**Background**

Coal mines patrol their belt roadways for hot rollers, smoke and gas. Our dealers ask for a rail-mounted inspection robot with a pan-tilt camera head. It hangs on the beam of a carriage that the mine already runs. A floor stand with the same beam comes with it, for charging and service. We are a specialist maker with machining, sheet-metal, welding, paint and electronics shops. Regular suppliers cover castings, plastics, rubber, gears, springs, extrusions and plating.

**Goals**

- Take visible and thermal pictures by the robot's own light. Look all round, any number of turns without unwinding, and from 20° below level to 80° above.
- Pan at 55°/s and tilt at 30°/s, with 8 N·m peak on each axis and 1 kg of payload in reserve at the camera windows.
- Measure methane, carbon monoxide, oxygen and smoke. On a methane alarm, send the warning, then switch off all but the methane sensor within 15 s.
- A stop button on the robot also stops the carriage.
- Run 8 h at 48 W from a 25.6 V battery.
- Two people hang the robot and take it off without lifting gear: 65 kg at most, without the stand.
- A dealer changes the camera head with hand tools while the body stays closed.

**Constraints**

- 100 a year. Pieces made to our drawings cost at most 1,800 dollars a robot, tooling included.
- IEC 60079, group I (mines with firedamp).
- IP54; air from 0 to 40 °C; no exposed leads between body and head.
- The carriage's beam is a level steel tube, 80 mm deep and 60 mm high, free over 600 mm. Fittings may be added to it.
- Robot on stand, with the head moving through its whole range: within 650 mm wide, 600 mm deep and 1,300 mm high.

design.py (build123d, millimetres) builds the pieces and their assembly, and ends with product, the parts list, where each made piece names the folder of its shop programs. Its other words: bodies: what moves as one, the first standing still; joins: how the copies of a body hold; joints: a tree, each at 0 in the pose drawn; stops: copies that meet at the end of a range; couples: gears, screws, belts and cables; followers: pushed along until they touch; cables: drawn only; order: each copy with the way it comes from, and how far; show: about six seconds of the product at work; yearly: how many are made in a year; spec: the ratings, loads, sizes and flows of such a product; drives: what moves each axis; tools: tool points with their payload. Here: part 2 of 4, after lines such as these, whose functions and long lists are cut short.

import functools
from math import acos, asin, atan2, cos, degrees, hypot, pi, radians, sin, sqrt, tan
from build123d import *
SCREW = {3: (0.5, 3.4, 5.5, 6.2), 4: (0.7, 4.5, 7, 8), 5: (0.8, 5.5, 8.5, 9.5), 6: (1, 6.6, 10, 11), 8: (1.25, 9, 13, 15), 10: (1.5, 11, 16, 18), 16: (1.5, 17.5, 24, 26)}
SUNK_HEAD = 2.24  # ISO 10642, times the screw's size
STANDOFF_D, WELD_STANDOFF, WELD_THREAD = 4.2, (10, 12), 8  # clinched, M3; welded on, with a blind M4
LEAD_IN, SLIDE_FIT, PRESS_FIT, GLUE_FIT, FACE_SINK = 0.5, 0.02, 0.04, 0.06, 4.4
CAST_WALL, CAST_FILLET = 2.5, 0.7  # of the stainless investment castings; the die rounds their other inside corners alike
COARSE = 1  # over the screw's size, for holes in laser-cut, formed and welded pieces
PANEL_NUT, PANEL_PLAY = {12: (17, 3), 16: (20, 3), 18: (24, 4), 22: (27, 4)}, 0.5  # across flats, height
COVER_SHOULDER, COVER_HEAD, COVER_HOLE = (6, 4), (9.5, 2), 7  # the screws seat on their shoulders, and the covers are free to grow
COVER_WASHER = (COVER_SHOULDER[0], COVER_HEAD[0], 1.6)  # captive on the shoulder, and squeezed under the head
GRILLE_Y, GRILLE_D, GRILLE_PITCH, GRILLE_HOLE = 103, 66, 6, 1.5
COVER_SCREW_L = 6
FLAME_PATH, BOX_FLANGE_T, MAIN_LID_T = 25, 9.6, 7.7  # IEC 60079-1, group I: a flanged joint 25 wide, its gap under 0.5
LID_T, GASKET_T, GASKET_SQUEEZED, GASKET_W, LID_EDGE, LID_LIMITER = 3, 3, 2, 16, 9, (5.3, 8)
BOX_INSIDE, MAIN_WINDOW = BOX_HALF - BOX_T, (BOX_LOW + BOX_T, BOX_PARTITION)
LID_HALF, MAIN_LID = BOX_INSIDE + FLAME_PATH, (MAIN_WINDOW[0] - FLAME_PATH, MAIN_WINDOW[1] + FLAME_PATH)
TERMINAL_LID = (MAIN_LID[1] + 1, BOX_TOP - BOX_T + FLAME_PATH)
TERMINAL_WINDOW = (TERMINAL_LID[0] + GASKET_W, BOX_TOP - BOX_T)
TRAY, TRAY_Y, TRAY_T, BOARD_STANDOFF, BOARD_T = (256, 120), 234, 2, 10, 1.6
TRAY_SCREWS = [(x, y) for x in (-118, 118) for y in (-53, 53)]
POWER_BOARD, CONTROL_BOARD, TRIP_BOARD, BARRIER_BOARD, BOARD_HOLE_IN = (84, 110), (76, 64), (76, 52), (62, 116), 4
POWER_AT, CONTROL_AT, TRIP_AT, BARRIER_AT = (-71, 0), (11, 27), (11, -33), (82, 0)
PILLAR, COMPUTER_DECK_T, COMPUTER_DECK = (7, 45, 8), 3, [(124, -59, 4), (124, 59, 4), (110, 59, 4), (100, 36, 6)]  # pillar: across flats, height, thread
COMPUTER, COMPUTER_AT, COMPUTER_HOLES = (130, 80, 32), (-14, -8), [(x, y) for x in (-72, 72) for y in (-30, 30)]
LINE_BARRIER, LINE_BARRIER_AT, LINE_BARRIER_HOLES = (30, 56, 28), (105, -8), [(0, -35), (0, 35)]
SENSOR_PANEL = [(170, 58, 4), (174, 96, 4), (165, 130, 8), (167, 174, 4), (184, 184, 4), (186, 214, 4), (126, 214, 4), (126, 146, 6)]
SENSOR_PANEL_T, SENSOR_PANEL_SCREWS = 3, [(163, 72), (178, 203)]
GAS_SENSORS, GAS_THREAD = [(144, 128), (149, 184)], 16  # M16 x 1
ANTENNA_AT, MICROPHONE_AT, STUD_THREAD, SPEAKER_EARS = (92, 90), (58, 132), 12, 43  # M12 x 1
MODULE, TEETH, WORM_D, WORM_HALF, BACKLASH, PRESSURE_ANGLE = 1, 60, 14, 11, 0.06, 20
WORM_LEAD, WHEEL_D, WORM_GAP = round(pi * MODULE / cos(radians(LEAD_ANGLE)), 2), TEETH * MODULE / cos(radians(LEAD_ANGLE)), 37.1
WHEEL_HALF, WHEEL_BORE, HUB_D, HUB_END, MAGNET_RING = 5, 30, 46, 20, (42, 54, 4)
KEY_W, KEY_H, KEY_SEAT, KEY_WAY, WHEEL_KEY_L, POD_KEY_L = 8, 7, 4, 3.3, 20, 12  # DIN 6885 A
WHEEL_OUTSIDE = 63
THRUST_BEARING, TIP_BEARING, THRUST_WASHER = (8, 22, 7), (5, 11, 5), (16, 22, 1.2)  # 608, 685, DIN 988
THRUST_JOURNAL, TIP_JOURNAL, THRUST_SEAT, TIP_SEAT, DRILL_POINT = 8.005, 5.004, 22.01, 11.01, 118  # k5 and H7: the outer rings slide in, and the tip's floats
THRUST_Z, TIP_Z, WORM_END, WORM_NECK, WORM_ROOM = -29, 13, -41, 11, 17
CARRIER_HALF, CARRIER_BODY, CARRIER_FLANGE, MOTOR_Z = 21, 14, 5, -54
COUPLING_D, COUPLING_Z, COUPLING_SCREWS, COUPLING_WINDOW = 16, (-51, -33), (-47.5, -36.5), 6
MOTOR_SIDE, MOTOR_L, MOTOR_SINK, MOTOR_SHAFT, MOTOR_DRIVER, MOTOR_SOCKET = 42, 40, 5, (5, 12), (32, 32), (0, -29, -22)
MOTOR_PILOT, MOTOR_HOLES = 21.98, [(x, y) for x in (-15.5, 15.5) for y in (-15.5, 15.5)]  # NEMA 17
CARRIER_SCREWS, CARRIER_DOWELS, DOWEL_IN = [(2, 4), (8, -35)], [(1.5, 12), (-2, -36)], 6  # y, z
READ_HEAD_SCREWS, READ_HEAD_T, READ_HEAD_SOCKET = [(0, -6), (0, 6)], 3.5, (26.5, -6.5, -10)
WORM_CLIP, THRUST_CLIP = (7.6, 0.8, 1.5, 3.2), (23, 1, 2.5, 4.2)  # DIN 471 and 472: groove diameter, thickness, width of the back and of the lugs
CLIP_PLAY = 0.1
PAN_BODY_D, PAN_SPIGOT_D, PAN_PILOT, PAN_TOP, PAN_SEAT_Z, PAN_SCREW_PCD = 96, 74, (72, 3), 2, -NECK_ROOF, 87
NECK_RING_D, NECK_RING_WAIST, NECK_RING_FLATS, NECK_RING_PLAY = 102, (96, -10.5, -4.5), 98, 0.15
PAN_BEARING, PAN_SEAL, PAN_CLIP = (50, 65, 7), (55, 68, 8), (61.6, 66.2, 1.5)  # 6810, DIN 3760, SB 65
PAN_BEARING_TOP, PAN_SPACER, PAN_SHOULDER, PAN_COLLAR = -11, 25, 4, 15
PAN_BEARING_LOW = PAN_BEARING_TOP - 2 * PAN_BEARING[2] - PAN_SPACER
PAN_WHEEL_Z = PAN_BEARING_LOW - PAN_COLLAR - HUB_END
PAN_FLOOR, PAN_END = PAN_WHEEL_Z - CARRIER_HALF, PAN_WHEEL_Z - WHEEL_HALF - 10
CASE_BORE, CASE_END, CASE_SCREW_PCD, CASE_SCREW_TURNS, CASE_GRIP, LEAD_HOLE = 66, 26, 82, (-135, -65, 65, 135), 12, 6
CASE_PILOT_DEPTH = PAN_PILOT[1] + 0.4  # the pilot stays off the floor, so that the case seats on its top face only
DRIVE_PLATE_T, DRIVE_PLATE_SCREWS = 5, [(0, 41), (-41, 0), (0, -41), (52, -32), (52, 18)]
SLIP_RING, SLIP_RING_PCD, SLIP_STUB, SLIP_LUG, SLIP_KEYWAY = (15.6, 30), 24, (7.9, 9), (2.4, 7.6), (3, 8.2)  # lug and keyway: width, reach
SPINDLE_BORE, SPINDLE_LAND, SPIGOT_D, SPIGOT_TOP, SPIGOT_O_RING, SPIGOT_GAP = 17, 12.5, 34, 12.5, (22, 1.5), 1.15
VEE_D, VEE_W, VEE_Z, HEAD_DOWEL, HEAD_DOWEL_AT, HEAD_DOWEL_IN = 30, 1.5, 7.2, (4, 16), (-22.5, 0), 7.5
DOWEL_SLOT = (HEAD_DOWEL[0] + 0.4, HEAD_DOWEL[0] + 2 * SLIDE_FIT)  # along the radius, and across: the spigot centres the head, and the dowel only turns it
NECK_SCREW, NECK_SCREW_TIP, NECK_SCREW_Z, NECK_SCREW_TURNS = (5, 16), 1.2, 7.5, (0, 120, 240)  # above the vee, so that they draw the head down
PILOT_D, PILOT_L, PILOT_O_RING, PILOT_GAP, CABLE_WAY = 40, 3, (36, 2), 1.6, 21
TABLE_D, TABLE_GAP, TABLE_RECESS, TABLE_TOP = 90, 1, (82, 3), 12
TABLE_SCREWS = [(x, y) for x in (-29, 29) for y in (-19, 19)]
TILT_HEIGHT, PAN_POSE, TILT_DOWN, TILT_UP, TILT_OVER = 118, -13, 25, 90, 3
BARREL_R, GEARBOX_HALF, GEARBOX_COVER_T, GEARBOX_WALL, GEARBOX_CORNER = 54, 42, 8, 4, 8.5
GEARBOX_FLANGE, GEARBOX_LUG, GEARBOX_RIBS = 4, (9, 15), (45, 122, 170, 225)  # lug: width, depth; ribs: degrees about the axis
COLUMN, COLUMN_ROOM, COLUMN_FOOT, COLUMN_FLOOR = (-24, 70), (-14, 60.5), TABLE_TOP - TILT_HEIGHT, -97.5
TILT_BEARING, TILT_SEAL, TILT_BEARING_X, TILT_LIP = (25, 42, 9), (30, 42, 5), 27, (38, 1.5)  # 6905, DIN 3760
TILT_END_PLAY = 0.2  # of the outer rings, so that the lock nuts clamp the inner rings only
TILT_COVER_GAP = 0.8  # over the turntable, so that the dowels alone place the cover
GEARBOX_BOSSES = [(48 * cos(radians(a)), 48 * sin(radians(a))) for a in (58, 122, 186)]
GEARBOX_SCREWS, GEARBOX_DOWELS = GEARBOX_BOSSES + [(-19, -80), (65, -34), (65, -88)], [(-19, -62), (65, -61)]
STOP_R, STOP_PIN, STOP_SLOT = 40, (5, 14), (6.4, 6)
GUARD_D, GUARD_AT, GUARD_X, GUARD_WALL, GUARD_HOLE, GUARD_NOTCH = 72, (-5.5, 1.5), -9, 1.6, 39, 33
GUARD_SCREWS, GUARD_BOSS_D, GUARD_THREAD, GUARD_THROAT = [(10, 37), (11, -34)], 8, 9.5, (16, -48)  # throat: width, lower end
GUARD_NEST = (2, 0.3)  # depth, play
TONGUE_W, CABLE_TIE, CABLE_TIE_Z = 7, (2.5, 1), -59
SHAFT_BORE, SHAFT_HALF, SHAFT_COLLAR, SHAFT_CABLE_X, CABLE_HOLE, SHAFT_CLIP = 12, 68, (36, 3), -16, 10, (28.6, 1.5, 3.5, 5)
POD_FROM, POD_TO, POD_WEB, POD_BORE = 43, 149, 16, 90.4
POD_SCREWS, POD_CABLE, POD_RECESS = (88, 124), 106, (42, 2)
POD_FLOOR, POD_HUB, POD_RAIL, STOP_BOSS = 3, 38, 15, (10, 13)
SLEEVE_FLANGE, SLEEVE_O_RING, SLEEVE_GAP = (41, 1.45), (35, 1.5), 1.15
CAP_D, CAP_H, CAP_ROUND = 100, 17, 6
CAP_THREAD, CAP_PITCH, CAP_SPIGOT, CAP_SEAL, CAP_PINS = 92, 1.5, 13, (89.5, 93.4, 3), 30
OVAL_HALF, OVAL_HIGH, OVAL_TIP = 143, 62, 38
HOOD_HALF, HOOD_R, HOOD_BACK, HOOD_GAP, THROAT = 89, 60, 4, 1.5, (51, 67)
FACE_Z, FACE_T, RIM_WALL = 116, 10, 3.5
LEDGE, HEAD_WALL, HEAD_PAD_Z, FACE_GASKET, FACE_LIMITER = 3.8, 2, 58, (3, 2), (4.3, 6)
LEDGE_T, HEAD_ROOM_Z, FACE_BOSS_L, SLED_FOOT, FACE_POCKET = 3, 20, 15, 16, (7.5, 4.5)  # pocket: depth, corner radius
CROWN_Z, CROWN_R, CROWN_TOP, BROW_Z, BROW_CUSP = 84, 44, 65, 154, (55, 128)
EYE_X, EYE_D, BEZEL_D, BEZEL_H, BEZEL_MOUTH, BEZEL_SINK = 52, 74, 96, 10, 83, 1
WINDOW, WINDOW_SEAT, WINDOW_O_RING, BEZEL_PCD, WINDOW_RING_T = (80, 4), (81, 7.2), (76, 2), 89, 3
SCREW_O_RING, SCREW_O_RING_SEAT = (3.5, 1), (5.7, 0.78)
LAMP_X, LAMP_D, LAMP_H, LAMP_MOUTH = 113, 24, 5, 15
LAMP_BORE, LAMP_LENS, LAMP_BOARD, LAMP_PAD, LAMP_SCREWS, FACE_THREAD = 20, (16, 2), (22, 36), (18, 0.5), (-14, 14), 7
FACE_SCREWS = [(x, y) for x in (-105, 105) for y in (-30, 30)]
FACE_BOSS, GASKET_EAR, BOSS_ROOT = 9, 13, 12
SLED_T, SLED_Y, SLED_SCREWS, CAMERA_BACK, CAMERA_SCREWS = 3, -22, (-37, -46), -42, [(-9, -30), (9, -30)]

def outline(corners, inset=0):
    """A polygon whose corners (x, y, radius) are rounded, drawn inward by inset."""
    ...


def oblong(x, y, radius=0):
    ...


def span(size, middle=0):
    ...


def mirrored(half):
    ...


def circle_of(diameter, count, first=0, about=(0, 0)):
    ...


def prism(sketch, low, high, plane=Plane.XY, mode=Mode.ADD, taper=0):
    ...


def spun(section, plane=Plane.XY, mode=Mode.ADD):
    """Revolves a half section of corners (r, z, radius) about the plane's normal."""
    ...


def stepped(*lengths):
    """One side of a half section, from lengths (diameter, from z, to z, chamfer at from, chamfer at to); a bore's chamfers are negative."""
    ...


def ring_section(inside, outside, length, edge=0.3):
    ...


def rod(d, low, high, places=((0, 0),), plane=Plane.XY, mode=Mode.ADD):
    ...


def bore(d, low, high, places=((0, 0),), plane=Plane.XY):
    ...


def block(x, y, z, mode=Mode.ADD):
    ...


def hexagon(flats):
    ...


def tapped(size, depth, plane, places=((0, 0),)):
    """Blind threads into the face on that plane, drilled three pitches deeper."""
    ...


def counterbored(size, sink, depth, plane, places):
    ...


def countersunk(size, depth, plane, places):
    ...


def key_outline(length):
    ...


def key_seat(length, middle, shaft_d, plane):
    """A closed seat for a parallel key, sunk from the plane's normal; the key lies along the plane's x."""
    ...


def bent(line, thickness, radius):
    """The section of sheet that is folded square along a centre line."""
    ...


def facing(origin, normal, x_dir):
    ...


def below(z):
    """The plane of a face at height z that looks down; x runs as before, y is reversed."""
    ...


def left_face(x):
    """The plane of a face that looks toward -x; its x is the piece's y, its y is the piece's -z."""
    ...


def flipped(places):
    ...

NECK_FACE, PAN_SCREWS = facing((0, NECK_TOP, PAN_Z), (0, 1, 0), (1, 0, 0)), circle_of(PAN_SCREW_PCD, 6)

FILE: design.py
def lid_screws(lid, along):
    x, low, top = LID_HALF - LID_EDGE, lid[0] + LID_EDGE, lid[1] - LID_EDGE
    return [(x * (2 * k / (along - 1) - 1), y) for y in (low, top) for k in range(along)] + [(s * x, (low + top) / 2) for s in (-1, 1) if top - low > 100]


MAIN_SCREWS, TERMINAL_SCREWS = lid_screws(MAIN_LID, 5), lid_screws(TERMINAL_LID, 4)


def make_box_flange():
    with BuildPart() as flange:
        prism(oblong(span(2 * LID_HALF), (MAIN_LID[0], TERMINAL_LID[1]), 8), 0, BOX_FLANGE_T)
        for window in (MAIN_WINDOW, TERMINAL_WINDOW):
            prism(oblong(span(2 * BOX_INSIDE), window, 4), 0, BOX_FLANGE_T, mode=Mode.SUBTRACT)
        bore(6, 0, BOX_FLANGE_T, MAIN_SCREWS)
        bore(5, 0, BOX_FLANGE_T, TERMINAL_SCREWS)
    return flange.part


def lid_plate(lid, thickness, hole, screws, window=None):
    with BuildPart() as plate:
        prism(oblong(span(2 * LID_HALF), lid, 8), 0, thickness)
        bore(hole, 0, thickness, screws)
        if window:
            prism(oblong(span(2 * BOX_INSIDE), window, 4), 0, thickness, mode=Mode.SUBTRACT)
    return plate.part


def make_main_lid():
    """It lies on the flange metal to metal; both faces are ground, left bare and greased."""
    return lid_plate(MAIN_LID, MAIN_LID_T, 6 + COARSE, MAIN_SCREWS)


def make_terminal_lid():
    return lid_plate(TERMINAL_LID, LID_T, 5 + COARSE, TERMINAL_SCREWS)


def make_terminal_gasket():
    return lid_plate(TERMINAL_LID, GASKET_T, LID_LIMITER[1] - 0.4, TERMINAL_SCREWS, TERMINAL_WINDOW)


def board_holes(size, at=(0, 0)):
    return [(at[0] + sx * (size[0] / 2 - BOARD_HOLE_IN), at[1] + sy * (size[1] / 2 - BOARD_HOLE_IN)) for sx in (-1, 1) for sy in (-1, 1)]


BOARD_POSTS = [p for size, at in [(POWER_BOARD, POWER_AT), (CONTROL_BOARD, CONTROL_AT), (TRIP_BOARD, TRIP_AT), (BARRIER_BOARD, BARRIER_AT)] for p in board_holes(size, at)]


def make_board_tray():
    with BuildPart() as tray:
        prism(oblong(span(TRAY[0]), span(TRAY[1]), 5), 0, TRAY_T)
        bore(SCREW[4][1], 0, TRAY_T, TRAY_SCREWS)
        bore(STANDOFF_D, 0, TRAY_T, BOARD_POSTS)
    return tray.part


DECK_SCREWS = [(at[0] + x, at[1] + y) for at, holes in ((COMPUTER_AT, COMPUTER_HOLES), (LINE_BARRIER_AT, LINE_BARRIER_HOLES)) for x, y in holes]


def make_computer_deck():
    """It stands over the boards, so that no lead goes to the lid; the leads come up past its upper edge."""
    with BuildPart() as deck:
        prism(outline(mirrored(COMPUTER_DECK)), 0, COMPUTER_DECK_T)
        bore(SCREW[4][1], 0, COMPUTER_DECK_T, TRAY_SCREWS + DECK_SCREWS)
    return deck.part


def bare_board(size, holes=None):
    with BuildPart() as board:
        prism(oblong(span(size[0]), span(size[1])), 0, BOARD_T)
        bore(3.2, 0, BOARD_T, holes or board_holes(size))
    return board.part


def make_power_board():
    return bare_board(POWER_BOARD)


def make_control_board():
    return bare_board(CONTROL_BOARD)


def make_trip_board():
    return bare_board(TRIP_BOARD)


def make_barrier_board():
    return bare_board(BARRIER_BOARD)


def make_lamp_board():
    return bare_board(LAMP_BOARD, [(0, y) for y in LAMP_SCREWS])


def make_lamp_pad():
    """Insulates the lamp board's copper from the face plate, and passes its heat."""
    with BuildPart() as pad:
        prism(oblong(span(LAMP_BOARD[0]), span(LAMP_BOARD[1])), 0, LAMP_PAD[1])
        bore(LAMP_PAD[0], 0, LAMP_PAD[1])
        bore(SCREW[3][1], 0, LAMP_PAD[1], [(0, y) for y in LAMP_SCREWS])
    return pad.part


SPEAKER_SCREWS, STUDS = [(s * SPEAKER_EARS, GRILLE_Y) for s in (-1, 1)], [*mirrored([ANTENNA_AT]), MICROPHONE_AT]


def make_sensor_panel():
    with BuildPart() as panel:
        prism(outline(mirrored(SENSOR_PANEL)), 0, SENSOR_PANEL_T)
        bore(SCREW[4][1], 0, SENSOR_PANEL_T, mirrored(SENSOR_PANEL_SCREWS))
        bore(GAS_THREAD + PANEL_PLAY, 0, SENSOR_PANEL_T, mirrored(GAS_SENSORS))
        bore(STUD_THREAD + PANEL_PLAY, 0, SENSOR_PANEL_T, STUDS)
        bore(SCREW[4][1], 0, SENSOR_PANEL_T, SPEAKER_SCREWS)
        bore(20, 0, SENSOR_PANEL_T, [(0, GRILLE_Y)])
    return panel.part


# ---------------------------------------------------------------- worm drive

WORM_ROOT, WORM_TIP, HOB_R = WORM_D - 2.5 * MODULE, WORM_D + 2 * MODULE, WORM_D / 2 + 1.25 * MODULE
WORM_GROOVE = round(WORM_LEAD / 2 - 2.5 * MODULE * tan(radians(PRESSURE_ANGLE)) + BACKLASH, 2)  # its width at the root
THRUST_TOP, THRUST_CLIP_Z = THRUST_Z + THRUST_BEARING[2], THRUST_Z - THRUST_WASHER[2]  # the washer keeps the lugs of the two circlips in different planes


def worm_section(stock=0):
    clip = THRUST_Z - WORM_CLIP[1] - CLIP_PLAY
    return [(0, WORM_END), *stepped((THRUST_JOURNAL + 2 * stock, WORM_END, clip, 0.3 + stock), (WORM_CLIP[0], clip, THRUST_Z), (THRUST_JOURNAL + 2 * stock, THRUST_Z, THRUST_TOP), (WORM_NECK, THRUST_TOP, -WORM_HALF),
                                    (WORM_TIP, -WORM_HALF, WORM_HALF, 1.5, 1.5), (6.8, WORM_HALF, TIP_Z), (TIP_JOURNAL + 2 * stock, TIP_Z, TIP_Z + TIP_BEARING[2], 0, 0.3 + stock)), (0, TIP_Z + TIP_BEARING[2])]


@functools.cache
def make_worm():
    """Right hand, one start."""
    root, rim = WORM_ROOT / 2, WORM_TIP / 2 + 0.2
    wide = WORM_GROOVE / 2 + (rim - root) * tan(radians(PRESSURE_ANGLE))
    groove = Plane.XZ * outline([(root, -WORM_GROOVE / 2), (rim, -wide), (rim, wide), (root, WORM_GROOVE / 2)])
    turn = Solid.sweep(groove.face(), Edge.make_helix(WORM_LEAD, WORM_LEAD, WORM_D / 2), is_frenet=True)
    with BuildPart() as worm:
        spun(worm_section())
        for k in range(-4, 4):
            add(Pos(Z=k * WORM_LEAD) * turn, mode=Mode.SUBTRACT, clean=False)
    return worm.part


def swept(r, z, side):
    """The angle up to which the worm's thread, with its backlash, sweeps the wheel at radius r and at z from the middle plane."""
    angles = []
    for turn in (radians(k / 4) for k in range(-100, 101)):
        out = WORM_GAP - r * cos(turn)
        half = WORM_LEAD / 4 + BACKLASH / 2 - (hypot(out, z) - WORM_D / 2) * tan(radians(PRESSURE_ANGLE))
        if hypot(out, z) < HOB_R + 0.001:
            angles.append(side * turn + (half - side * (r * sin(turn) - WORM_LEAD * atan2(z, out) / 2 / pi)) / (WHEEL_D / 2))
    return side * max(angles)


def tooth_gap(z):
    root, rim = WORM_GAP - sqrt(HOB_R ** 2 - z ** 2), WHEEL_OUTSIDE / 2 + 0.1
    flanks = [[(r * cos(a := swept(r, z, side)), r * sin(a), z) for r in (root, (root + rim) / 2, rim)] for side in (-1, 1)]
    with BuildLine() as gap:
        ThreePointArc(*flanks[0])
        Line(flanks[0][-1], flanks[1][-1])
        ThreePointArc(*flanks[1][::-1])
        Line(flanks[1][0], flanks[0][0])
    return gap.wire()


@functools.cache
def make_worm_wheel():
    """Its throat wraps the worm, so that the flanks touch along a line. A tooth is centred on x."""
    seat, past = HUB_END - MAGNET_RING[2], WHEEL_HALF + 0.1
    gap = Solid.make_loft([tooth_gap(past * k / 2) for k in range(-2, 3)])
    with BuildPart() as wheel:
        spun(stepped((WHEEL_OUTSIDE, -WHEEL_HALF, WHEEL_HALF), (HUB_D, WHEEL_HALF, seat), (MAGNET_RING[0] - 0.05, seat, HUB_END, 0, 0.3)) + stepped((WHEEL_BORE, HUB_END, -WHEEL_HALF, -LEAD_IN, -LEAD_IN)))
        Torus(WORM_GAP, WORM_D / 2 - MODULE, mode=Mode.SUBTRACT)
        block((0, WHEEL_BORE / 2 + KEY_WAY), span(KEY_W), (-WHEEL_HALF, HUB_END), Mode.SUBTRACT)
        with PolarLocations(0, TEETH, 180 / TEETH):
            add(gap, mode=Mode.SUBTRACT)
    return wheel.part


def worm_bores():
    """The seats of the motor and of both bearings, in one line, and the motor's threads. The drill's cone leads the tip bearing in."""
    clip, tip = THRUST_CLIP_Z - THRUST_CLIP[1] - CLIP_PLAY, TIP_Z + TIP_BEARING[2] + 1.5
    mouth = WORM_HALF + (WORM_ROOM - TIP_SEAT) / 2 / tan(radians(DRILL_POINT / 2))
    spun([(0, MOTOR_Z), *stepped((THRUST_SEAT, MOTOR_Z, clip, -LEAD_IN), (THRUST_CLIP[0], clip, THRUST_CLIP_Z), (THRUST_SEAT, THRUST_CLIP_Z, THRUST_TOP),
                                 (WORM_ROOM, THRUST_TOP, WORM_HALF), (TIP_SEAT, mouth, tip)), (0, tip)], mode=Mode.SUBTRACT)
    tapped(3, MOTOR_SINK + 1.5, below(MOTOR_Z), MOTOR_HOLES)


def carrier_side():
    """The carrier seen along the wheel's axis: x is its y, y its z."""
    flange, top = MOTOR_Z + CARRIER_FLANGE, TIP_Z + TIP_BEARING[2]
    with BuildSketch() as side:
        add(outline([(-CARRIER_HALF, MOTOR_Z), (CARRIER_HALF, MOTOR_Z), (CARRIER_HALF, flange), (CARRIER_BODY, flange), (CARRIER_BODY, -18), (12, -10), (10.5, 4), (8, top),
                     (-CARRIER_BODY, top), (-CARRIER_BODY, flange), (-CARRIER_HALF, flange)]))
        with Locations((-WORM_GAP, 0)):
            Circle(WHEEL_D / 2 + 2.5 * MODULE, mode=Mode.SUBTRACT)
        add(outline([(-20, 0), (-20, -18.5), (WHEEL_D / 2 + 2.5 * MODULE - WORM_GAP, -18.5, 6.2), (WHEEL_D / 2 + 2.5 * MODULE - WORM_GAP, 0)]), mode=Mode.SUBTRACT)
    return side.sketch


def make_worm_carrier():
    """Holds the tilt worm; two dowels fix its distance from the wheel."""
    with BuildPart() as carrier:
        prism(carrier_side(), -CARRIER_HALF, CARRIER_HALF, Plane.YZ)
        worm_bores()
        bore(COUPLING_WINDOW, 0, CARRIER_HALF, [(0, z) for z in COUPLING_SCREWS], Plane.YZ)  # for the key to the coupling's screws
        tapped(4, 7.5, left_face(-CARRIER_HALF), flipped(CARRIER_SCREWS))
        bore(4.02, -CARRIER_HALF, DOWEL_IN + 0.5 - CARRIER_HALF, CARRIER_DOWELS, Plane.YZ)
        tapped(3, 7, Plane.YZ.offset(CARRIER_HALF), READ_HEAD_SCREWS)
    return carrier.part


# ---------------------------------------------------------------- pan unit

PAN_SHOULDER_Z = PAN_BEARING_LOW - PAN_SHOULDER
PAN_FOOT = PAN_SHOULDER_Z + PAN_PILOT[1]
CASE_TOP, CASE_SCREWS = PAN_FOOT - PAN_WHEEL_Z, [circle_of(CASE_SCREW_PCD, 1, turn)[0] for turn in CASE_SCREW_TURNS]


def pan_housing_section():
    seal_low, clip = PAN_TOP - PAN_SEAL[2], PAN_BEARING_TOP + PAN_CLIP[2] + CLIP_PLAY
    return (stepped((PAN_PILOT[0] - SLIDE_FIT, PAN_SHOULDER_Z, PAN_FOOT, LEAD_IN), (PAN_BODY_D, PAN_FOOT, PAN_SEAT_Z, 0.3, LEAD_IN), (PAN_SPIGOT_D - NECK_RING_PLAY, PAN_SEAT_Z, PAN_TOP, 0, 1))
            + stepped((PAN_SEAL[1], PAN_TOP, seal_low, -LEAD_IN), (PAN_BEARING[1], seal_low, clip, -LEAD_IN), (PAN_CLIP[1], clip, PAN_BEARING_TOP), (PAN_BEARING[1], PAN_BEARING_TOP, PAN_BEARING_LOW),
                      (PAN_BEARING[1] - 3.5, PAN_BEARING_LOW, PAN_SHOULDER_Z)))


def make_pan_housing():
    with BuildPart() as housing:
        spun(pan_housing_section())
        tapped(5, 12, Plane.XY.offset(PAN_SEAT_Z), PAN_SCREWS)
        tapped(4, 10, below(PAN_FOOT), flipped(CASE_SCREWS))
    return housing.part


def case_outline():
    """Seen from above, about the pan axis: a round, and on its tangents the arm that holds the worm."""
    r, near, far = PAN_BODY_D / 2, (WORM_GAP - CARRIER_HALF, MOTOR_Z), (WORM_GAP + CARRIER_HALF, CASE_END)
    first, last = (circle_of(2 * r, 1, degrees(atan2(y, x) + side * acos(r / hypot(x, y))))[0] for (x, y), side in ((near, -1), (far, 1)))
    with BuildSketch() as case:
        with BuildLine():
            Polyline(first, near, (far[0], MOTOR_Z), far, last)
            ThreePointArc(last, (-r, 0), first)
        make_face()
        fillet(case.vertices().sort_by_distance(far)[0], 8)
    return case.sketch


def read_head_pocket():
    return oblong((-14, 5), span(22), 3)


CASE_AXIS = facing((0, -WORM_GAP, 0), (1, 0, 0), (0, 1, 0))


def make_pan_case():
    """The closed case of the pan gear, in the worm drive's frame. The worm's seats and the pilot for the bearings are bored in this one piece."""
    floor = left_face(-CARRIER_HALF).shift_origin((-CARRIER_HALF, -WORM_GAP, 0))
    with BuildPart() as case:
        prism(case_outline(), -CARRIER_HALF, CASE_TOP, CASE_AXIS)
        spun([(0, -CARRIER_HALF), *stepped((CASE_BORE, -CARRIER_HALF, CASE_TOP - CASE_PILOT_DEPTH), (PAN_PILOT[0], CASE_TOP - CASE_PILOT_DEPTH, CASE_TOP)), (0, CASE_TOP)], CASE_AXIS, Mode.SUBTRACT)
        worm_bores()
        prism(read_head_pocket(), CARRIER_HALF, CASE_TOP, Plane.YZ, Mode.SUBTRACT)
        tapped(3, 7, Plane.YZ.offset(CARRIER_HALF), READ_HEAD_SCREWS)
        bore(LEAD_HOLE, MOTOR_Z, READ_HEAD_SOCKET[2], [READ_HEAD_SOCKET[:2]])
        bore(COUPLING_WINDOW, -CARRIER_HALF, 0, [(0, z) for z in COUPLING_SCREWS], Plane.YZ)  # for the key to the coupling's screws
        counterbored(4, CARRIER_HALF + CASE_TOP - CASE_GRIP, CARRIER_HALF + CASE_TOP, floor, flipped(CASE_SCREWS))
        tapped(4, 8.5, floor, flipped(DRIVE_PLATE_SCREWS))
    return case.part


PAN_NUT_Z, SPINDLE_TOP = PAN_WHEEL_Z - WHEEL_HALF, SPIGOT_TOP - 0.2

SLIP_TOP = PAN_FLOOR - DRIVE_PLATE_T + SLIP_RING[1]
LAND_Z = (SLIP_TOP + 2, SLIP_TOP + SLIP_STUB[1])
WHEEL_KEY_AT = (HUB_END - WHEEL_HALF) / 2
ACROSS_Z = facing((0, 0, 0), (1, 0, 0), (0, 0, 1))  # on a shaft along z, looking out along x
NECK_SPOKES = [facing((0, 0, NECK_SCREW_Z), (cos(radians(a)), sin(radians(a)), 0), (0, 0, 1)) for a in NECK_SCREW_TURNS]
NECK_SCREW_R = (VEE_D + NECK_SCREW_TIP - VEE_W) / 2 + NECK_SCREW_Z - VEE_Z  # where its cone meets the vee's upper flank
NECK_THREAD_R = 33


def spindle_section():
    seat, journal, step, flank = PAN_NUT_Z + 0.5, PAN_BEARING_LOW + 0.5, SPIGOT_TOP - SPIGOT_GAP, (SPIGOT_D - SLIDE_FIT - VEE_D) / 2
    vee = span(VEE_W, VEE_Z)
    return (stepped((25, PAN_END, seat - 2.5, 1), (22.8, seat - 2.5, seat), (WHEEL_BORE - SLIDE_FIT, seat, journal, LEAD_IN), (PAN_BEARING[0], journal, PAN_BEARING_TOP, LEAD_IN),  # M25 x 1.5
                    (PAN_SEAL[0], PAN_BEARING_TOP, TABLE_RECESS[1], LEAD_IN, 0.8), (SPIGOT_D - SLIDE_FIT, TABLE_RECESS[1], vee[0] - flank), (VEE_D, *vee),
                    (SPIGOT_D - SLIDE_FIT, vee[1] + flank, step, 0, LEAD_IN), (SPIGOT_O_RING[0], step, SPINDLE_TOP))
            + stepped((SPINDLE_BORE, SPINDLE_TOP, LAND_Z[1]), (SPINDLE_LAND, LAND_Z[1], LAND_Z[0]), (SPINDLE_BORE, LAND_Z[0], PAN_END)))


def make_pan_spindle():
    """The slip ring's plug passes its bores, and the lug of the slip ring's rotor lies loose in its keyway."""
    with BuildPart() as spindle:
        spun(spindle_section())
        key_seat(WHEEL_KEY_L, PAN_WHEEL_Z + WHEEL_KEY_AT, WHEEL_BORE, ACROSS_Z)
        block((0, SLIP_KEYWAY[1]), span(SLIP_KEYWAY[0]), LAND_Z, Mode.SUBTRACT)
        bore(HEAD_DOWEL[0], TABLE_RECESS[1] - HEAD_DOWEL_IN - 0.5, TABLE_RECESS[1], [HEAD_DOWEL_AT])
    return spindle.part


INNER_SPACER, OUTER_SPACER = (PAN_BEARING[0] + 0.2, 54.5, PAN_SPACER), (61, PAN_BEARING[1] - 0.1, PAN_SPACER)
PAN_COLLAR_RING = (WHEEL_BORE + 0.1, 54, PAN_COLLAR)


def plain_ring(inside, outside, length):
    with BuildPart() as ring:
        spun(ring_section(inside, outside, length))
    return ring.part


def make_inner_spacer():
    return plain_ring(*INNER_SPACER)


def make_outer_spacer():
    return plain_ring(*OUTER_SPACER)


def pan_collar_section():
    inside, outside, length = PAN_COLLAR_RING
    return [(MAGNET_RING[0] / 2 - 2, 0), (MAGNET_RING[0] / 2 - 2, length - 4), (outside / 2, length - 4), (outside / 2, length)] + stepped((inside, length, 0, -0.3, -0.3))


def make_pan_collar():
    with BuildPart() as collar:
        spun(pan_collar_section())
    return collar.part


def make_drive_plate():
    """Shuts the pan case from below, and carries the slip ring."""
    with BuildPart() as plate:
        prism(case_outline(), 0, DRIVE_PLATE_T)
        bore(SCREW[4][1], 0, DRIVE_PLATE_T, DRIVE_PLATE_SCREWS)
        bore(SLIP_RING[0] + 0.4, 0, DRIVE_PLATE_T)
        bore(3, 0, DRIVE_PLATE_T, circle_of(SLIP_RING_PCD, 3, 60))
    return plate.part


PILOT_TOP = TABLE_TOP + PILOT_L


def turntable_section():
    return (stepped((TABLE_D, TABLE_GAP, TABLE_TOP, LEAD_IN, LEAD_IN), (PILOT_D - SLIDE_FIT, TABLE_TOP, PILOT_TOP, 0, LEAD_IN))
            + stepped((STUD_THREAD + PANEL_PLAY, PILOT_TOP, SPIGOT_TOP), (SPIGOT_D, SPIGOT_TOP, TABLE_RECESS[1], 0, -LEAD_IN), (TABLE_RECESS[0], TABLE_RECESS[1], TABLE_GAP)))


def make_turntable():
    """Three set screws hold it on the spindle: with them loose, the head lifts off and is unplugged."""
    with BuildPart() as table:
        spun(turntable_section())
        countersunk(5, TABLE_TOP, below(TABLE_RECESS[1]), TABLE_SCREWS)
        with BuildSketch(Plane.XY.offset(TABLE_RECESS[1])):
            with Locations(HEAD_DOWEL_AT):
                SlotOverall(*DOWEL_SLOT)
        extrude(amount=TABLE_TOP - TABLE_RECESS[1], mode=Mode.SUBTRACT)
        for spoke in NECK_SPOKES:
            bore(NECK_SCREW[0], 0, NECK_THREAD_R, plane=spoke)
            bore(NECK_SCREW[0] + 0.2, NECK_THREAD_R, TABLE_D / 2, plane=spoke)
    return table.part


# ---------------------------------------------------------------- tilt gearbox

GEARBOX_FACE, BEARING_LIP_X = GEARBOX_HALF - GEARBOX_COVER_T, TILT_BEARING_X - TILT_LIP[1]
TILT_SEAT_X, TILT_COVER_FOOT = TILT_BEARING_X - TILT_END_PLAY / 2, COLUMN_FOOT + TILT_COVER_GAP
TILT_CARRIER_SCREWS, TILT_CARRIER_DOWELS = ([(WORM_GAP + y, z) for y, z in places] for places in (CARRIER_SCREWS, CARRIER_DOWELS))
CARRIER_PAD, CARRIER_SINK, COVER_BOSS, TABLE_THREAD = WORM_GAP - 10, 13, 50, 11.5


def gearbox_side(foot=COLUMN_FOOT):
    """The gearbox seen along the tilt axis: x is its y, y its z."""
    with BuildSketch() as side:
        Circle(BARREL_R)
        add(outline([(COLUMN[0], 0), (COLUMN[0], foot, 2), (COLUMN[1], foot, 6), (COLUMN[1], -24, 12), (BARREL_R - 4, -2)]))
        fillet(side.vertices().sort_by_distance((COLUMN[0], -BARREL_R))[0], 8)
        fillet(side.vertices().sort_by_distance((BARREL_R, -6))[0], 8)
    return side.sketch


def gearbox_mouth():
    """The opening in the flange for the cover."""
    with BuildSketch() as mouth:
        Circle(BARREL_R - GEARBOX_WALL)
        add(outline([(COLUMN_ROOM[0], 0), (COLUMN_ROOM[0], COLUMN_FLOOR), (COLUMN_ROOM[1], COLUMN_FLOOR), (COLUMN_ROOM[1], -30), (48, -3)]))
        with Locations(GEARBOX_BOSSES):
            Circle(5.5, mode=Mode.SUBTRACT)
        offset(amount=-GEARBOX_CORNER)
        offset(amount=GEARBOX_CORNER)
    return mouth.sketch


def stop_slot(wall=0):
    """The stop pin meets its ends just past the range."""
    with BuildSketch() as slot:
        with BuildLine(mode=Mode.PRIVATE) as arc:
            CenterArc((0, 0), STOP_R, 180 - TILT_UP - TILT_OVER + 1, TILT_UP + TILT_DOWN + 2 * TILT_OVER - 2)
        SlotArc(arc.edge(), STOP_SLOT[0] + 2 * wall)
    return slot.sketch


def bearing_seat(side):
    spun([(0, BEARING_LIP_X - 5), *stepped((TILT_LIP[0], BEARING_LIP_X - 5, TILT_SEAT_X), (TILT_BEARING[1], TILT_SEAT_X, GEARBOX_HALF, 0, -LEAD_IN)), (0, GEARBOX_HALF)],
         facing((0, 0, 0), (side, 0, 0), (0, 1, 0)), Mode.SUBTRACT)


def strip(a, b, width):
    with BuildSketch() as sketch:
        SlotCenterPoint((Vector(a) + Vector(b)) / 2, b, width)
    return sketch.sketch


def gearbox_room(stock=0):
    """The hollow of the casting, less its bosses, the pad for the turntable, and the ribs, whose steps nest the lead guard."""
    (width, depth), (sunk, play) = GEARBOX_LUG, GUARD_NEST
    with BuildSketch() as inside:
        offset(gearbox_side(), -CAST_WALL)
        add(oblong((COLUMN[0] - 10, PILOT_D / 2 + 2 * CAST_WALL), (COLUMN_FOOT - 10, COLUMN_FLOOR), CAST_WALL), mode=Mode.SUBTRACT)
    with BuildPart() as bosses:
        for end in [*GUARD_SCREWS, *TILT_CARRIER_SCREWS, *(circle_of(2 * BARREL_R, 1, turn)[0] for turn in GEARBOX_RIBS)]:
            prism(strip(Vector(end).normalized() * TILT_LIP[0] / 2, end, CAST_WALL), -GEARBOX_HALF, sunk - BEARING_LIP_X, Plane.YZ)
        bore(GUARD_D + 2 * play, -BEARING_LIP_X, 0, [GUARD_AT], Plane.YZ)
        bore(GUARD_BOSS_D + 2 * play, -BEARING_LIP_X, 0, GUARD_SCREWS, Plane.YZ)
        rod(GUARD_BOSS_D, -GEARBOX_HALF, -BEARING_LIP_X, GUARD_SCREWS, Plane.YZ)
        rod(TILT_BEARING[1] + 2 * CAST_WALL + 1, -GEARBOX_HALF, -BEARING_LIP_X, plane=Plane.YZ)
        prism(stop_slot(CAST_WALL), -GEARBOX_HALF, STOP_SLOT[1] + CAST_WALL - GEARBOX_HALF, Plane.YZ)
        rod(SCREW[4][3] + 2 * CAST_WALL, -GEARBOX_HALF, stock - CARRIER_HALF, TILT_CARRIER_SCREWS, Plane.YZ)
        for screw, dowel in zip(TILT_CARRIER_SCREWS, TILT_CARRIER_DOWELS):
            prism(strip(screw, dowel, width), -GEARBOX_HALF, stock - CARRIER_HALF, Plane.YZ)
        for y, z in GEARBOX_SCREWS + GEARBOX_DOWELS:
            outward = Vector(y, z * ((y, z) in GEARBOX_BOSSES)).normalized()
            prism(strip((y, z), Vector(y, z) + outward * width, width), GEARBOX_FACE - depth, GEARBOX_FACE, Plane.YZ)
        for x, y in TABLE_SCREWS[::2]:
            prism(strip((x, y), (x, COLUMN[0]), width), COLUMN_FOOT, COLUMN_FOOT + TABLE_THREAD + 2 * CAST_WALL)
    with BuildPart() as room:
        prism(inside.sketch, CAST_WALL - GEARBOX_HALF, GEARBOX_FACE - GEARBOX_FLANGE, Plane.YZ)
        fillet(room.faces().filter_by(Axis.X).edges(), CAST_FILLET)
        add(bosses.part, mode=Mode.SUBTRACT)
        fillet(room.faces().filter_by(Axis.X).group_by(Axis.X)[0].edges(), CAST_FILLET)
        prism(gearbox_mouth(), GEARBOX_FACE - 2 * GEARBOX_FLANGE, GEARBOX_FACE, Plane.YZ)
    return room.part


def make_tilt_housing():
    with BuildPart() as housing:
        prism(gearbox_side(), -GEARBOX_HALF, GEARBOX_FACE, Plane.YZ)
        add(gearbox_room(), mode=Mode.SUBTRACT)
        prism(stop_slot(), -GEARBOX_HALF, STOP_SLOT[1] - GEARBOX_HALF, Plane.YZ, Mode.SUBTRACT)
        bearing_seat(-1)
        counterbored(4, CARRIER_SINK, GEARBOX_HALF, left_face(-GEARBOX_HALF), flipped(TILT_CARRIER_SCREWS))
        tapped(4, 10, Plane.YZ.offset(GEARBOX_FACE), GEARBOX_SCREWS)
        tapped(3, GUARD_THREAD, Plane.YZ.offset(-BEARING_LIP_X), GUARD_SCREWS)
        bore(4, GEARBOX_FACE - 9, GEARBOX_FACE, GEARBOX_DOWELS, Plane.YZ)
        bore(4, -GEARBOX_HALF, -CARRIER_HALF, TILT_CARRIER_DOWELS, Plane.YZ)
        bore(PILOT_D, COLUMN_FOOT, COLUMN_FOOT + PILOT_L + PILOT_GAP)
        bore(CABLE_WAY, COLUMN_FOOT, COLUMN_FLOOR + 3)
        tapped(5, TABLE_THREAD, below(COLUMN_FOOT), TABLE_SCREWS)
    return housing.part


def make_tilt_cover():
    with BuildPart() as cover:
        prism(gearbox_side(TILT_COVER_FOOT), GEARBOX_FACE, GEARBOX_HALF, Plane.YZ)
        rod(COVER_BOSS, BEARING_LIP_X, GEARBOX_FACE, plane=Plane.YZ)
        bearing_seat(1)
        counterbored(4, FACE_SINK, GEARBOX_COVER_T, Plane.YZ.offset(GEARBOX_HALF), GEARBOX_SCREWS)
        bore(4.02, GEARBOX_FACE, GEARBOX_HALF, GEARBOX_DOWELS, Plane.YZ)
    return cover.part


BUNDLE_X = span(6.6, SHAFT_CABLE_X)


def guard_side(inset=0):
    with BuildSketch() as side:
        with Locations(GUARD_AT):
            Circle(GUARD_D / 2 - inset)
        add(oblong(span(GUARD_THROAT[0] - 2 * inset), (GUARD_THROAT[1], 0)))
        fillet(side.vertices().sort_by(Axis.Y)[2:4], 4 + inset)
    return side.sketch


def make_lead_guard():
    """A drum that shuts the head's leads off from wheel, worm and carrier. They are tied to its tongue, and wind up in it like a clock spring."""
    tongue, waist = GUARD_THROAT[0] / 2 - 2, span(CABLE_TIE[0] + 1, CABLE_TIE_Z)
    with BuildPart() as guard:
        prism(guard_side(), -BEARING_LIP_X, GUARD_X, Plane.YZ)
        rod(GUARD_BOSS_D, -BEARING_LIP_X, GUARD_X, GUARD_SCREWS, Plane.YZ)
        prism(guard_side(GUARD_WALL), -BEARING_LIP_X, GUARD_X - GUARD_WALL, Plane.YZ, Mode.SUBTRACT)
        prism(outline(mirrored([(tongue, GUARD_THROAT[1] + 2), (tongue, waist[1]), (TONGUE_W / 2, waist[1]), (TONGUE_W / 2, waist[0]), (tongue, waist[0]), (tongue, waist[0] - 3, 2)])), BUNDLE_X[1], GUARD_X, Plane.YZ)
        block((-BEARING_LIP_X, 0.5 - CARRIER_HALF), (CARRIER_PAD - 5, BARREL_R), span(GUARD_NOTCH, GUARD_AT[1]), Mode.SUBTRACT)
        bore(GUARD_HOLE, GUARD_X - GUARD_WALL, GUARD_X, plane=Plane.YZ)
        bore(SCREW[3][1], -BEARING_LIP_X, GUARD_X, GUARD_SCREWS, Plane.YZ)
    return guard.part


POD_NUT_X, POD_KEY_AT = POD_FROM + POD_WEB, POD_FROM + (POD_RECESS[1] + POD_WEB) / 2


def tilt_shaft_section():
    seat, collar, clip, middle = POD_NUT_X - 0.5, -WHEEL_HALF - SHAFT_COLLAR[1], HUB_END + SHAFT_CLIP[1] + CLIP_PLAY, WHEEL_BORE - SLIDE_FIT
    journal = TILT_BEARING_X + TILT_BEARING[2]
    end = stepped((TILT_BEARING[0], TILT_BEARING_X, journal), (TILT_BEARING[0] - SLIDE_FIT, journal + 0.5, seat, 0, LEAD_IN), (18.4, seat, seat + 2), (20, seat + 2, SHAFT_HALF, 0, 0.8))  # M20 x 1
    return ([(r, -z) for r, z in reversed(end)] + stepped((middle, -TILT_BEARING_X, collar), (SHAFT_COLLAR[0], collar, -WHEEL_HALF), (middle, -WHEEL_HALF, HUB_END), (SHAFT_CLIP[0], HUB_END, clip), (middle, clip, TILT_BEARING_X, 0, 0.3))
            + end + stepped((SHAFT_BORE, SHAFT_HALF, -SHAFT_HALF, -LEAD_IN, -LEAD_IN)))


def make_tilt_shaft():
    """Along z; its keys lie on x, and the leads enter from -x."""
    with BuildPart() as shaft:
        spun(tilt_shaft_section())
        key_seat(WHEEL_KEY_L, WHEEL_KEY_AT, WHEEL_BORE, ACROSS_Z)
        for side in (-1, 1):
            key_seat(POD_KEY_L, side * POD_KEY_AT, TILT_BEARING[0], ACROSS_Z)
        bore(CABLE_HOLE, -WHEEL_BORE, 0, [(SHAFT_CABLE_X, 0)], ACROSS_Z)
    return shaft.part


SLEEVE_X = TILT_BEARING_X + TILT_BEARING[2]
SLEEVE_L = POD_FROM + POD_RECESS[1] - SLEEVE_X


def seal_sleeve_section():
    step = SLEEVE_L - SLEEVE_GAP
    land = step - SLEEVE_FLANGE[1]
    return stepped((TILT_SEAL[0], 0, land, LEAD_IN), (SLEEVE_FLANGE[0], land, step), (SLEEVE_O_RING[0], step, SLEEVE_L)) + stepped((TILT_BEARING[0] + 0.05, SLEEVE_L, 0, -0.3, -0.3))


def make_seal_sleeve():
    """The lip seal runs on it; its flange holds an O-ring that shuts off the pod's keyway."""
    with BuildPart() as sleeve:
        spun(seal_sleeve_section())
    return sleeve.part


# ---------------------------------------------------------------- head

POD_L, POD_RAIL_R, STOP_PIN_IN = POD_TO - POD_FROM, CAP_THREAD / 2 + 1, 8


def pod_section(thread=CAP_THREAD):
    mouth, collar, inside, step = POD_L - CAP_SEAL[2], POD_L - CAP_SPIGOT - 1, BARREL_R - CAST_WALL, POD_RECESS[1] + POD_FLOOR
    return (stepped((2 * BARREL_R, 0, POD_L, LEAD_IN, 1.5), (CAP_SEAL[1], POD_L, mouth, -LEAD_IN), (thread, mouth, collar))
            + [(inside, collar, CAST_WALL), (inside, POD_FLOOR, CAST_FILLET), (POD_RECESS[0] / 2 + 2 * POD_FLOOR, POD_FLOOR), (POD_HUB / 2, step + 1, CAST_WALL), (POD_HUB / 2, POD_WEB)]
            + stepped((TILT_BEARING[0], POD_WEB, POD_RECESS[1], 0, -LEAD_IN), (POD_RECESS[0], POD_RECESS[1], 0)))


def pod_body(thread=CAP_THREAD):
    """A rail along its wall takes the camera housing's screws, and a boss on its floor the stop pin."""
    wall = BARREL_R - CAST_WALL / 2
    with BuildPart() as body:
        spun(pod_section(thread))
        prism(outline([(wall, -POD_RAIL / 2), (wall, POD_RAIL / 2), *((POD_RAIL_R, s * POD_RAIL / 2, CAST_FILLET) for s in (1, -1))]), POD_FLOOR, POD_L - CAP_SPIGOT)
        prism(strip((STOP_R, 0), (POD_RAIL_R + 1, 0), STOP_BOSS[0]), POD_FLOOR, STOP_BOSS[1])
    return body.part


def make_pod():
    """z runs outward from its web, x toward the camera housing."""
    with BuildPart() as pod:
        add(pod_body())
        block((0, TILT_BEARING[0] / 2 + KEY_WAY), span(KEY_W), (0, POD_WEB), Mode.SUBTRACT)
        bore(5, POD_BORE / 2 - 1, BARREL_R, [(x - POD_FROM, 0) for x in POD_SCREWS], ACROSS_Z)
        bore(CABLE_HOLE, POD_BORE / 2 - 1, BARREL_R, [(POD_CABLE - POD_FROM, 0)], ACROSS_Z)
        bore(STOP_PIN[0], 0, STOP_PIN_IN + 1, [(STOP_R, 0)])
    return pod.part


def end_cap_section():
    return [*stepped((CAP_THREAD, -CAP_SPIGOT, -CAP_SEAL[2], 1), (CAP_SEAL[0], -CAP_SEAL[2], 0)), (CAP_D / 2, 0), (CAP_D / 2, CAP_H, CAP_ROUND), (0, CAP_H),
            (0, CAP_H - 6), *stepped((CAP_THREAD - 10, CAP_H - 6, -CAP_SPIGOT, 0, -LEAD_IN))]


def make_end_cap():
    with BuildPart() as cap:
        spun(end_cap_section())
        bore(5, CAP_H - 3, CAP_H, circle_of(2 * CAP_PINS, 2))  # for a pin spanner
    return cap.part


def oval(inset=0):
    """The camera housing's section: two long arcs and two round tips."""
    tip = OVAL_HALF - OVAL_TIP
    long_r = (tip ** 2 + OVAL_HIGH ** 2 - OVAL_TIP ** 2) / (2 * (OVAL_HIGH - OVAL_TIP))
    turn = asin(tip / (long_r - OVAL_TIP))
    x, y = tip + (OVAL_TIP - inset) * sin(turn), (OVAL_TIP - inset) * cos(turn)
    with BuildSketch() as sketch:
        with BuildLine():
            for s in (1, -1):
                ThreePointArc((s * x, s * y), (0, s * (OVAL_HIGH - inset)), (-s * x, s * y))
                ThreePointArc((s * x, -s * y), (s * (OVAL_HALF - inset), 0), (s * x, s * y))
        make_face()
    return sketch.sketch


SIDE = facing((0, 0, 0), (-1, 0, 0), (0, 0, 1))  # seen along the tilt axis: x forward, y up
CROWN = facing((0, 0, CROWN_Z), (0, 1, 0), (1, 0, 0))
LEDGE_Z = FACE_Z - FACE_T - FACE_GASKET[1]
HEAD_SCREWS = [(s * x, 0) for s in (-1, 1) for x in POD_SCREWS]


def behind(wall):
    """What the camera housing leaves free: the barrel, and under it the way of the gearbox's column."""
    with BuildPart() as free:
        rod(2 * (BARREL_R + wall), -200, 200, plane=SIDE)
        rod(2 * (BARREL_R + HOOD_GAP + wall), *span(2 * (POD_FROM + 1 + wall)), plane=SIDE)
        prism(outline([(-20, -20), (THROAT[0] - 7, -20), (THROAT[1], -OVAL_HIGH - 5), (-20, -OVAL_HIGH - 5)], -wall), -200, 200, SIDE)
    return free.part


def camera_housing_body():
    with BuildPart() as visor:
        prism(oval(), FACE_Z, BROW_Z + 1)
        with BuildSketch(Plane.XZ):
            with BuildLine():
                for s in (1, -1):
                    Polyline((0, FACE_Z - 1), (s * (OVAL_HALF + 2), FACE_Z - 1), (s * (OVAL_HALF + 2), FACE_Z + 1), (s * BROW_CUSP[0], BROW_CUSP[1]))
                ThreePointArc(BROW_CUSP, (0, BROW_Z), (-BROW_CUSP[0], BROW_CUSP[1]))
            make_face()
        extrude(amount=-OVAL_HIGH - 1, mode=Mode.INTERSECT)
    with BuildPart() as hood:
        rod(2 * HOOD_R, -HOOD_HALF, HOOD_HALF, plane=SIDE)
        block(span(2 * OVAL_HALF), (20, HOOD_R + 1), (HOOD_BACK, HOOD_R), Mode.INTERSECT)
    with BuildPart() as body:
        prism(oval(), HOOD_BACK, FACE_Z)
        add([visor.part, hood.part])
        spun([(0, 50), (CROWN_R, 50), (CROWN_R, CROWN_TOP, 1.5), (0, CROWN_TOP)], CROWN)
        add(behind(0), mode=Mode.SUBTRACT)
    return body.part


def ledge_opening(ear, inset=RIM_WALL + LEDGE):
    """Inside the ledge, less an ear of that width round each face screw."""
    with BuildSketch() as opening:
        add(oval(inset))
        with Locations([(x, y + BOSS_ROOT / 2 * y / abs(y)) for x, y in FACE_SCREWS]):
            SlotCenterToCenter(BOSS_ROOT, ear, rotation=90, mode=Mode.SUBTRACT)
    return opening.sketch


def camera_room():
    """The hollow behind the ledge, which follows the wall into the crown."""
    top = LEDGE_Z - LEDGE_T
    with BuildPart() as crown:
        rod(2 * (CROWN_R - HEAD_WALL), BARREL_R - HEAD_WALL, CROWN_TOP - HEAD_WALL, plane=CROWN)
        split(bisect_by=Plane.XY.offset(top - 2 * CAST_FILLET), keep=Keep.BOTTOM)
        fillet(crown.faces().sort_by(Axis.Y)[-1].edges(), CAST_FILLET)
    with BuildPart() as bosses:
        prism(oval(), LEDGE_Z - FACE_BOSS_L, top)
        prism(ledge_opening(FACE_BOSS, 0), LEDGE_Z - FACE_BOSS_L, top, mode=Mode.SUBTRACT)
        rod(13, BARREL_R, HEAD_PAD_Z, HEAD_SCREWS)
    with BuildPart() as room:
        prism(oval(HEAD_WALL), HEAD_ROOM_Z, top)
        add(behind(HEAD_WALL), mode=Mode.SUBTRACT)
        fillet(room.edges().filter_by(Axis.Z, reverse=True), CAST_FILLET)
        add(crown.part)
        add(bosses.part, mode=Mode.SUBTRACT)
        prism(ledge_opening(FACE_BOSS), top, LEDGE_Z)
    return room.part


def make_camera_housing():
    with BuildPart() as housing:
        add(camera_housing_body())
        add(camera_room(), mode=Mode.SUBTRACT)
        prism(oval(RIM_WALL), LEDGE_Z, BROW_Z + 5, mode=Mode.SUBTRACT)
        bore(SCREW[5][1], 0, HEAD_PAD_Z, HEAD_SCREWS)
        bore(CABLE_HOLE, 0, HEAD_PAD_Z, [(s * POD_CABLE, 0) for s in (-1, 1)])
        tapped(4, 10, Plane.XY.offset(LEDGE_Z), FACE_SCREWS)
    return housing.part


def make_face_gasket():
    with BuildPart() as gasket:
        prism(oval(RIM_WALL + 0.3), 0, FACE_GASKET[0])
        prism(ledge_opening(GASKET_EAR), 0, FACE_GASKET[0], mode=Mode.SUBTRACT)
        bore(FACE_LIMITER[1] - 0.2, 0, FACE_GASKET[0], FACE_SCREWS)
    return gasket.part


EYES, LAMPS = [(s * EYE_X, 0) for s in (-1, 1)], [(s * LAMP_X, 0) for s in (-1, 1)]
BEZEL_SCREWS = [p for eye in EYES for p in circle_of(BEZEL_PCD, 4, 45, eye)]
LAMP_BOARD_SCREWS = [(x, y) for x, _ in LAMPS for y in LAMP_SCREWS]


def face_pockets():
    """They lighten the plate from behind, between the seats of gasket, window rings and sled."""
    corner = FACE_POCKET[1]
    with BuildSketch() as pockets:
        add(oval(RIM_WALL + LEDGE + corner))
        Rectangle(2 * EYE_X, 2 * OVAL_HIGH, mode=Mode.INTERSECT)
        with Locations(EYES):
            Circle(BEZEL_D / 2 + 0.5 + corner, mode=Mode.SUBTRACT)
        add(oblong(span(SLED_FOOT + 2 * corner), (-OVAL_HIGH, 0)), mode=Mode.SUBTRACT)
        offset(amount=corner)
    return pockets.sketch


def make_face_plate():
    with BuildPart() as plate:
        prism(oval(RIM_WALL + 0.3), 0, FACE_T)
        prism(face_pockets(), 0, FACE_POCKET[0], mode=Mode.SUBTRACT)
        bore(EYE_D, 0, FACE_T, EYES)
        bore(BEZEL_D + 0.2, FACE_T - BEZEL_SINK, FACE_T, EYES)
        bore(WINDOW_SEAT[0], 0, WINDOW_SEAT[1], EYES)
        bore(LAMP_BORE, 0, FACE_T, LAMPS)
        bore(SCREW[3][1], 0, FACE_T, BEZEL_SCREWS)
        bore(SCREW_O_RING_SEAT[0], FACE_T - BEZEL_SINK - SCREW_O_RING_SEAT[1], FACE_T, BEZEL_SCREWS)
        counterbored(4, FACE_SINK, FACE_T, Plane.XY.offset(FACE_T), FACE_SCREWS)
        tapped(3, FACE_THREAD, below(0), flipped(LAMP_BOARD_SCREWS + [(0, y) for y in SLED_SCREWS]))
    return plate.part


def window_bezel_section():
    return [(EYE_D / 2, -BEZEL_SINK), *stepped((BEZEL_D, -BEZEL_SINK, 0, 0.3))[:2], (BEZEL_D / 2, BEZEL_H, 3), (BEZEL_MOUTH / 2, BEZEL_H), (EYE_D / 2, 0)]


def make_window_bezel():
    with BuildPart() as bezel:
        spun(window_bezel_section())
        tapped(3, 6.5, below(-BEZEL_SINK), circle_of(BEZEL_PCD, 4, 45))
    return bezel.part


def make_window_ring():
    with BuildPart() as ring:
        rod(BEZEL_D, 0, WINDOW_RING_T)
        bore(EYE_D, 0, WINDOW_RING_T)
        bore(SCREW[3][1], 0, WINDOW_RING_T, circle_of(BEZEL_PCD, 4, 45))
    return ring.part


LENS_TOP = LAMP_H - 2


def lamp_bezel_section():
    return [*stepped((LAMP_BORE - GLUE_FIT, -5, 0, LEAD_IN)), (LAMP_D / 2, 0), (LAMP_D / 2, LAMP_H, 1.5), *stepped((LAMP_MOUTH, LAMP_H, LENS_TOP), (LAMP_LENS[0] + 0.3, LENS_TOP, -5))]


def make_lamp_bezel():
    with BuildPart() as bezel:
        spun(lamp_bezel_section())
    return bezel.part


CAMERA_HOLES = [(eye + x, z) for eye, _ in EYES for x, z in CAMERA_SCREWS]


def make_camera_sled():
    """z = 0 lies on the back of the face plate."""
    shelf = SLED_Y - SLED_T / 2
    with BuildPart() as sled:
        prism(bent([(-SLED_T / 2, SLED_SCREWS[1] - 5), (-SLED_T / 2, shelf), (-12, shelf)], SLED_T, SLED_T), *span(SLED_FOOT), SIDE)
        prism(outline(mirrored([(SLED_FOOT / 2, -8), (20, -14), (EYE_X + 20, -14, 3), (EYE_X + 20, CAMERA_BACK, 3)])), -SLED_Y, SLED_T - SLED_Y, Plane.XZ)
        bore(SCREW[3][1], -SLED_T, 0, [(0, y) for y in SLED_SCREWS])
        bore(SCREW[3][1], -SLED_Y, SLED_T - SLED_Y, CAMERA_HOLES, Plane.XZ)
    return sled.part


# ---------------------------------------------------------------- bought parts

def turned(section):
    with BuildPart() as piece:
        spun(section)
    return piece.part


def solid_section(*lengths):
    corners = stepped(*lengths)
    return [(0, corners[0][1]), *corners, (0, corners[-1][1])]


@functools.cache
def make_screw(kind, size, length):
    head, sunk = SCREW[size][2], (SUNK_HEAD - 1) * size / 2
    crown = {"cap": stepped((head, 0, size, 0, 0.1 * size)), "sunk": [(SUNK_HEAD * size / 2, 0)],
             "button": [(0.95 * size, 0), (0.95 * size, 0.1 * size), (0.85 * size, 0.25 * size), (0.4 * size, 0.55 * size)]}[kind]
    top = crown[-1][1]
    with BuildPart() as screw:
        spun([(0, -length), *stepped((size, -length, -sunk * (kind == "sunk"), 0.1 * size)), *crown, (0, top)])
        prism(hexagon(0.8 * size if kind == "cap" else 0.6 * size), top - 0.4 * size, top, mode=Mode.SUBTRACT)
    return screw.part


@functools.cache
def make_cover_washer():
    inside, outside, thickness = COVER_WASHER
    ends = COVER_SHOULDER[1] - thickness, COVER_SHOULDER[1]
    return turned(stepped((outside, *ends)) + stepped((inside, *ends[::-1])))


def make_cover_screw():
    """Its shoulder stands on z = 0."""
    (head, high), top = COVER_HEAD, COVER_SHOULDER[1] + COVER_HEAD[1]
    with BuildPart() as screw:
        spun([(0, -COVER_SCREW_L), *stepped((4, -COVER_SCREW_L, 0, 0.4), (COVER_SHOULDER[0], 0, COVER_SHOULDER[1])), (head / 2, top - high), (head / 2, top, 0.8 * high), (0, top)])
        prism(hexagon(2.5), top - high, top, mode=Mode.SUBTRACT)
    return screw.part


def make_neck_screw():
    """The tip of its cone lies on z = 0."""
    size, length = NECK_SCREW
    with BuildPart() as screw:
        spun(solid_section((size, 0, length, (size - NECK_SCREW_TIP) / 2, 0.4)))
        prism(hexagon(size / 2), length - 3, length, mode=Mode.SUBTRACT)
    return screw.part


def make_hexagon_bolt(size=10, length=20):
    with BuildPart() as bolt:
        prism(hexagon(SCREW[size][2]), 0, 0.64 * size)
        spun(solid_section((size, -length, 0, 0.6)))
    return bolt.part


@functools.cache
def make_tube_part(inside, outside, length):
    return turned(stepped((outside, 0, length)) + stepped((inside, length, 0)))


def make_pin(d, length):
    return turned(solid_section((d, 0, length, 0.1 * d, 0.1 * d)))


def make_set_screw(length):
    return turned(solid_section((3, -length, 0, 0.4)))


def make_key(length):
    with BuildPart() as key:
        prism(key_outline(length), 0, KEY_H)
    return key.part


def make_circlip(size, way):
    """way is 1 on a shaft, -1 in a bore."""
    groove, thickness, back, lug = size
    gap, eye = groove / 8, (groove + way * lug) / 2
    with BuildPart() as clip:
        spun(stepped((groove + 2 * way * lug, 0, thickness)) + stepped((groove, thickness, 0)))
        block((0, groove + lug), span(gap + 2 * lug), (0, thickness), Mode.INTERSECT)
        spun(stepped((groove + 2 * way * back, 0, thickness)) + stepped((groove, thickness, 0)))
        block((0, groove + lug), span(gap), (0, thickness), Mode.SUBTRACT)
        bore(0.4 * lug, 0, thickness, [(sqrt(eye ** 2 - y ** 2), y) for y in span(gap + lug)])
    return clip.part

def make_snap_ring(inside, outside, thickness):
    with BuildPart() as ring:
        spun(stepped((outside, 0, thickness)) + stepped((inside, thickness, 0)))
        block((0, outside), span(inside / 8), (0, thickness), Mode.SUBTRACT)
    return ring.part
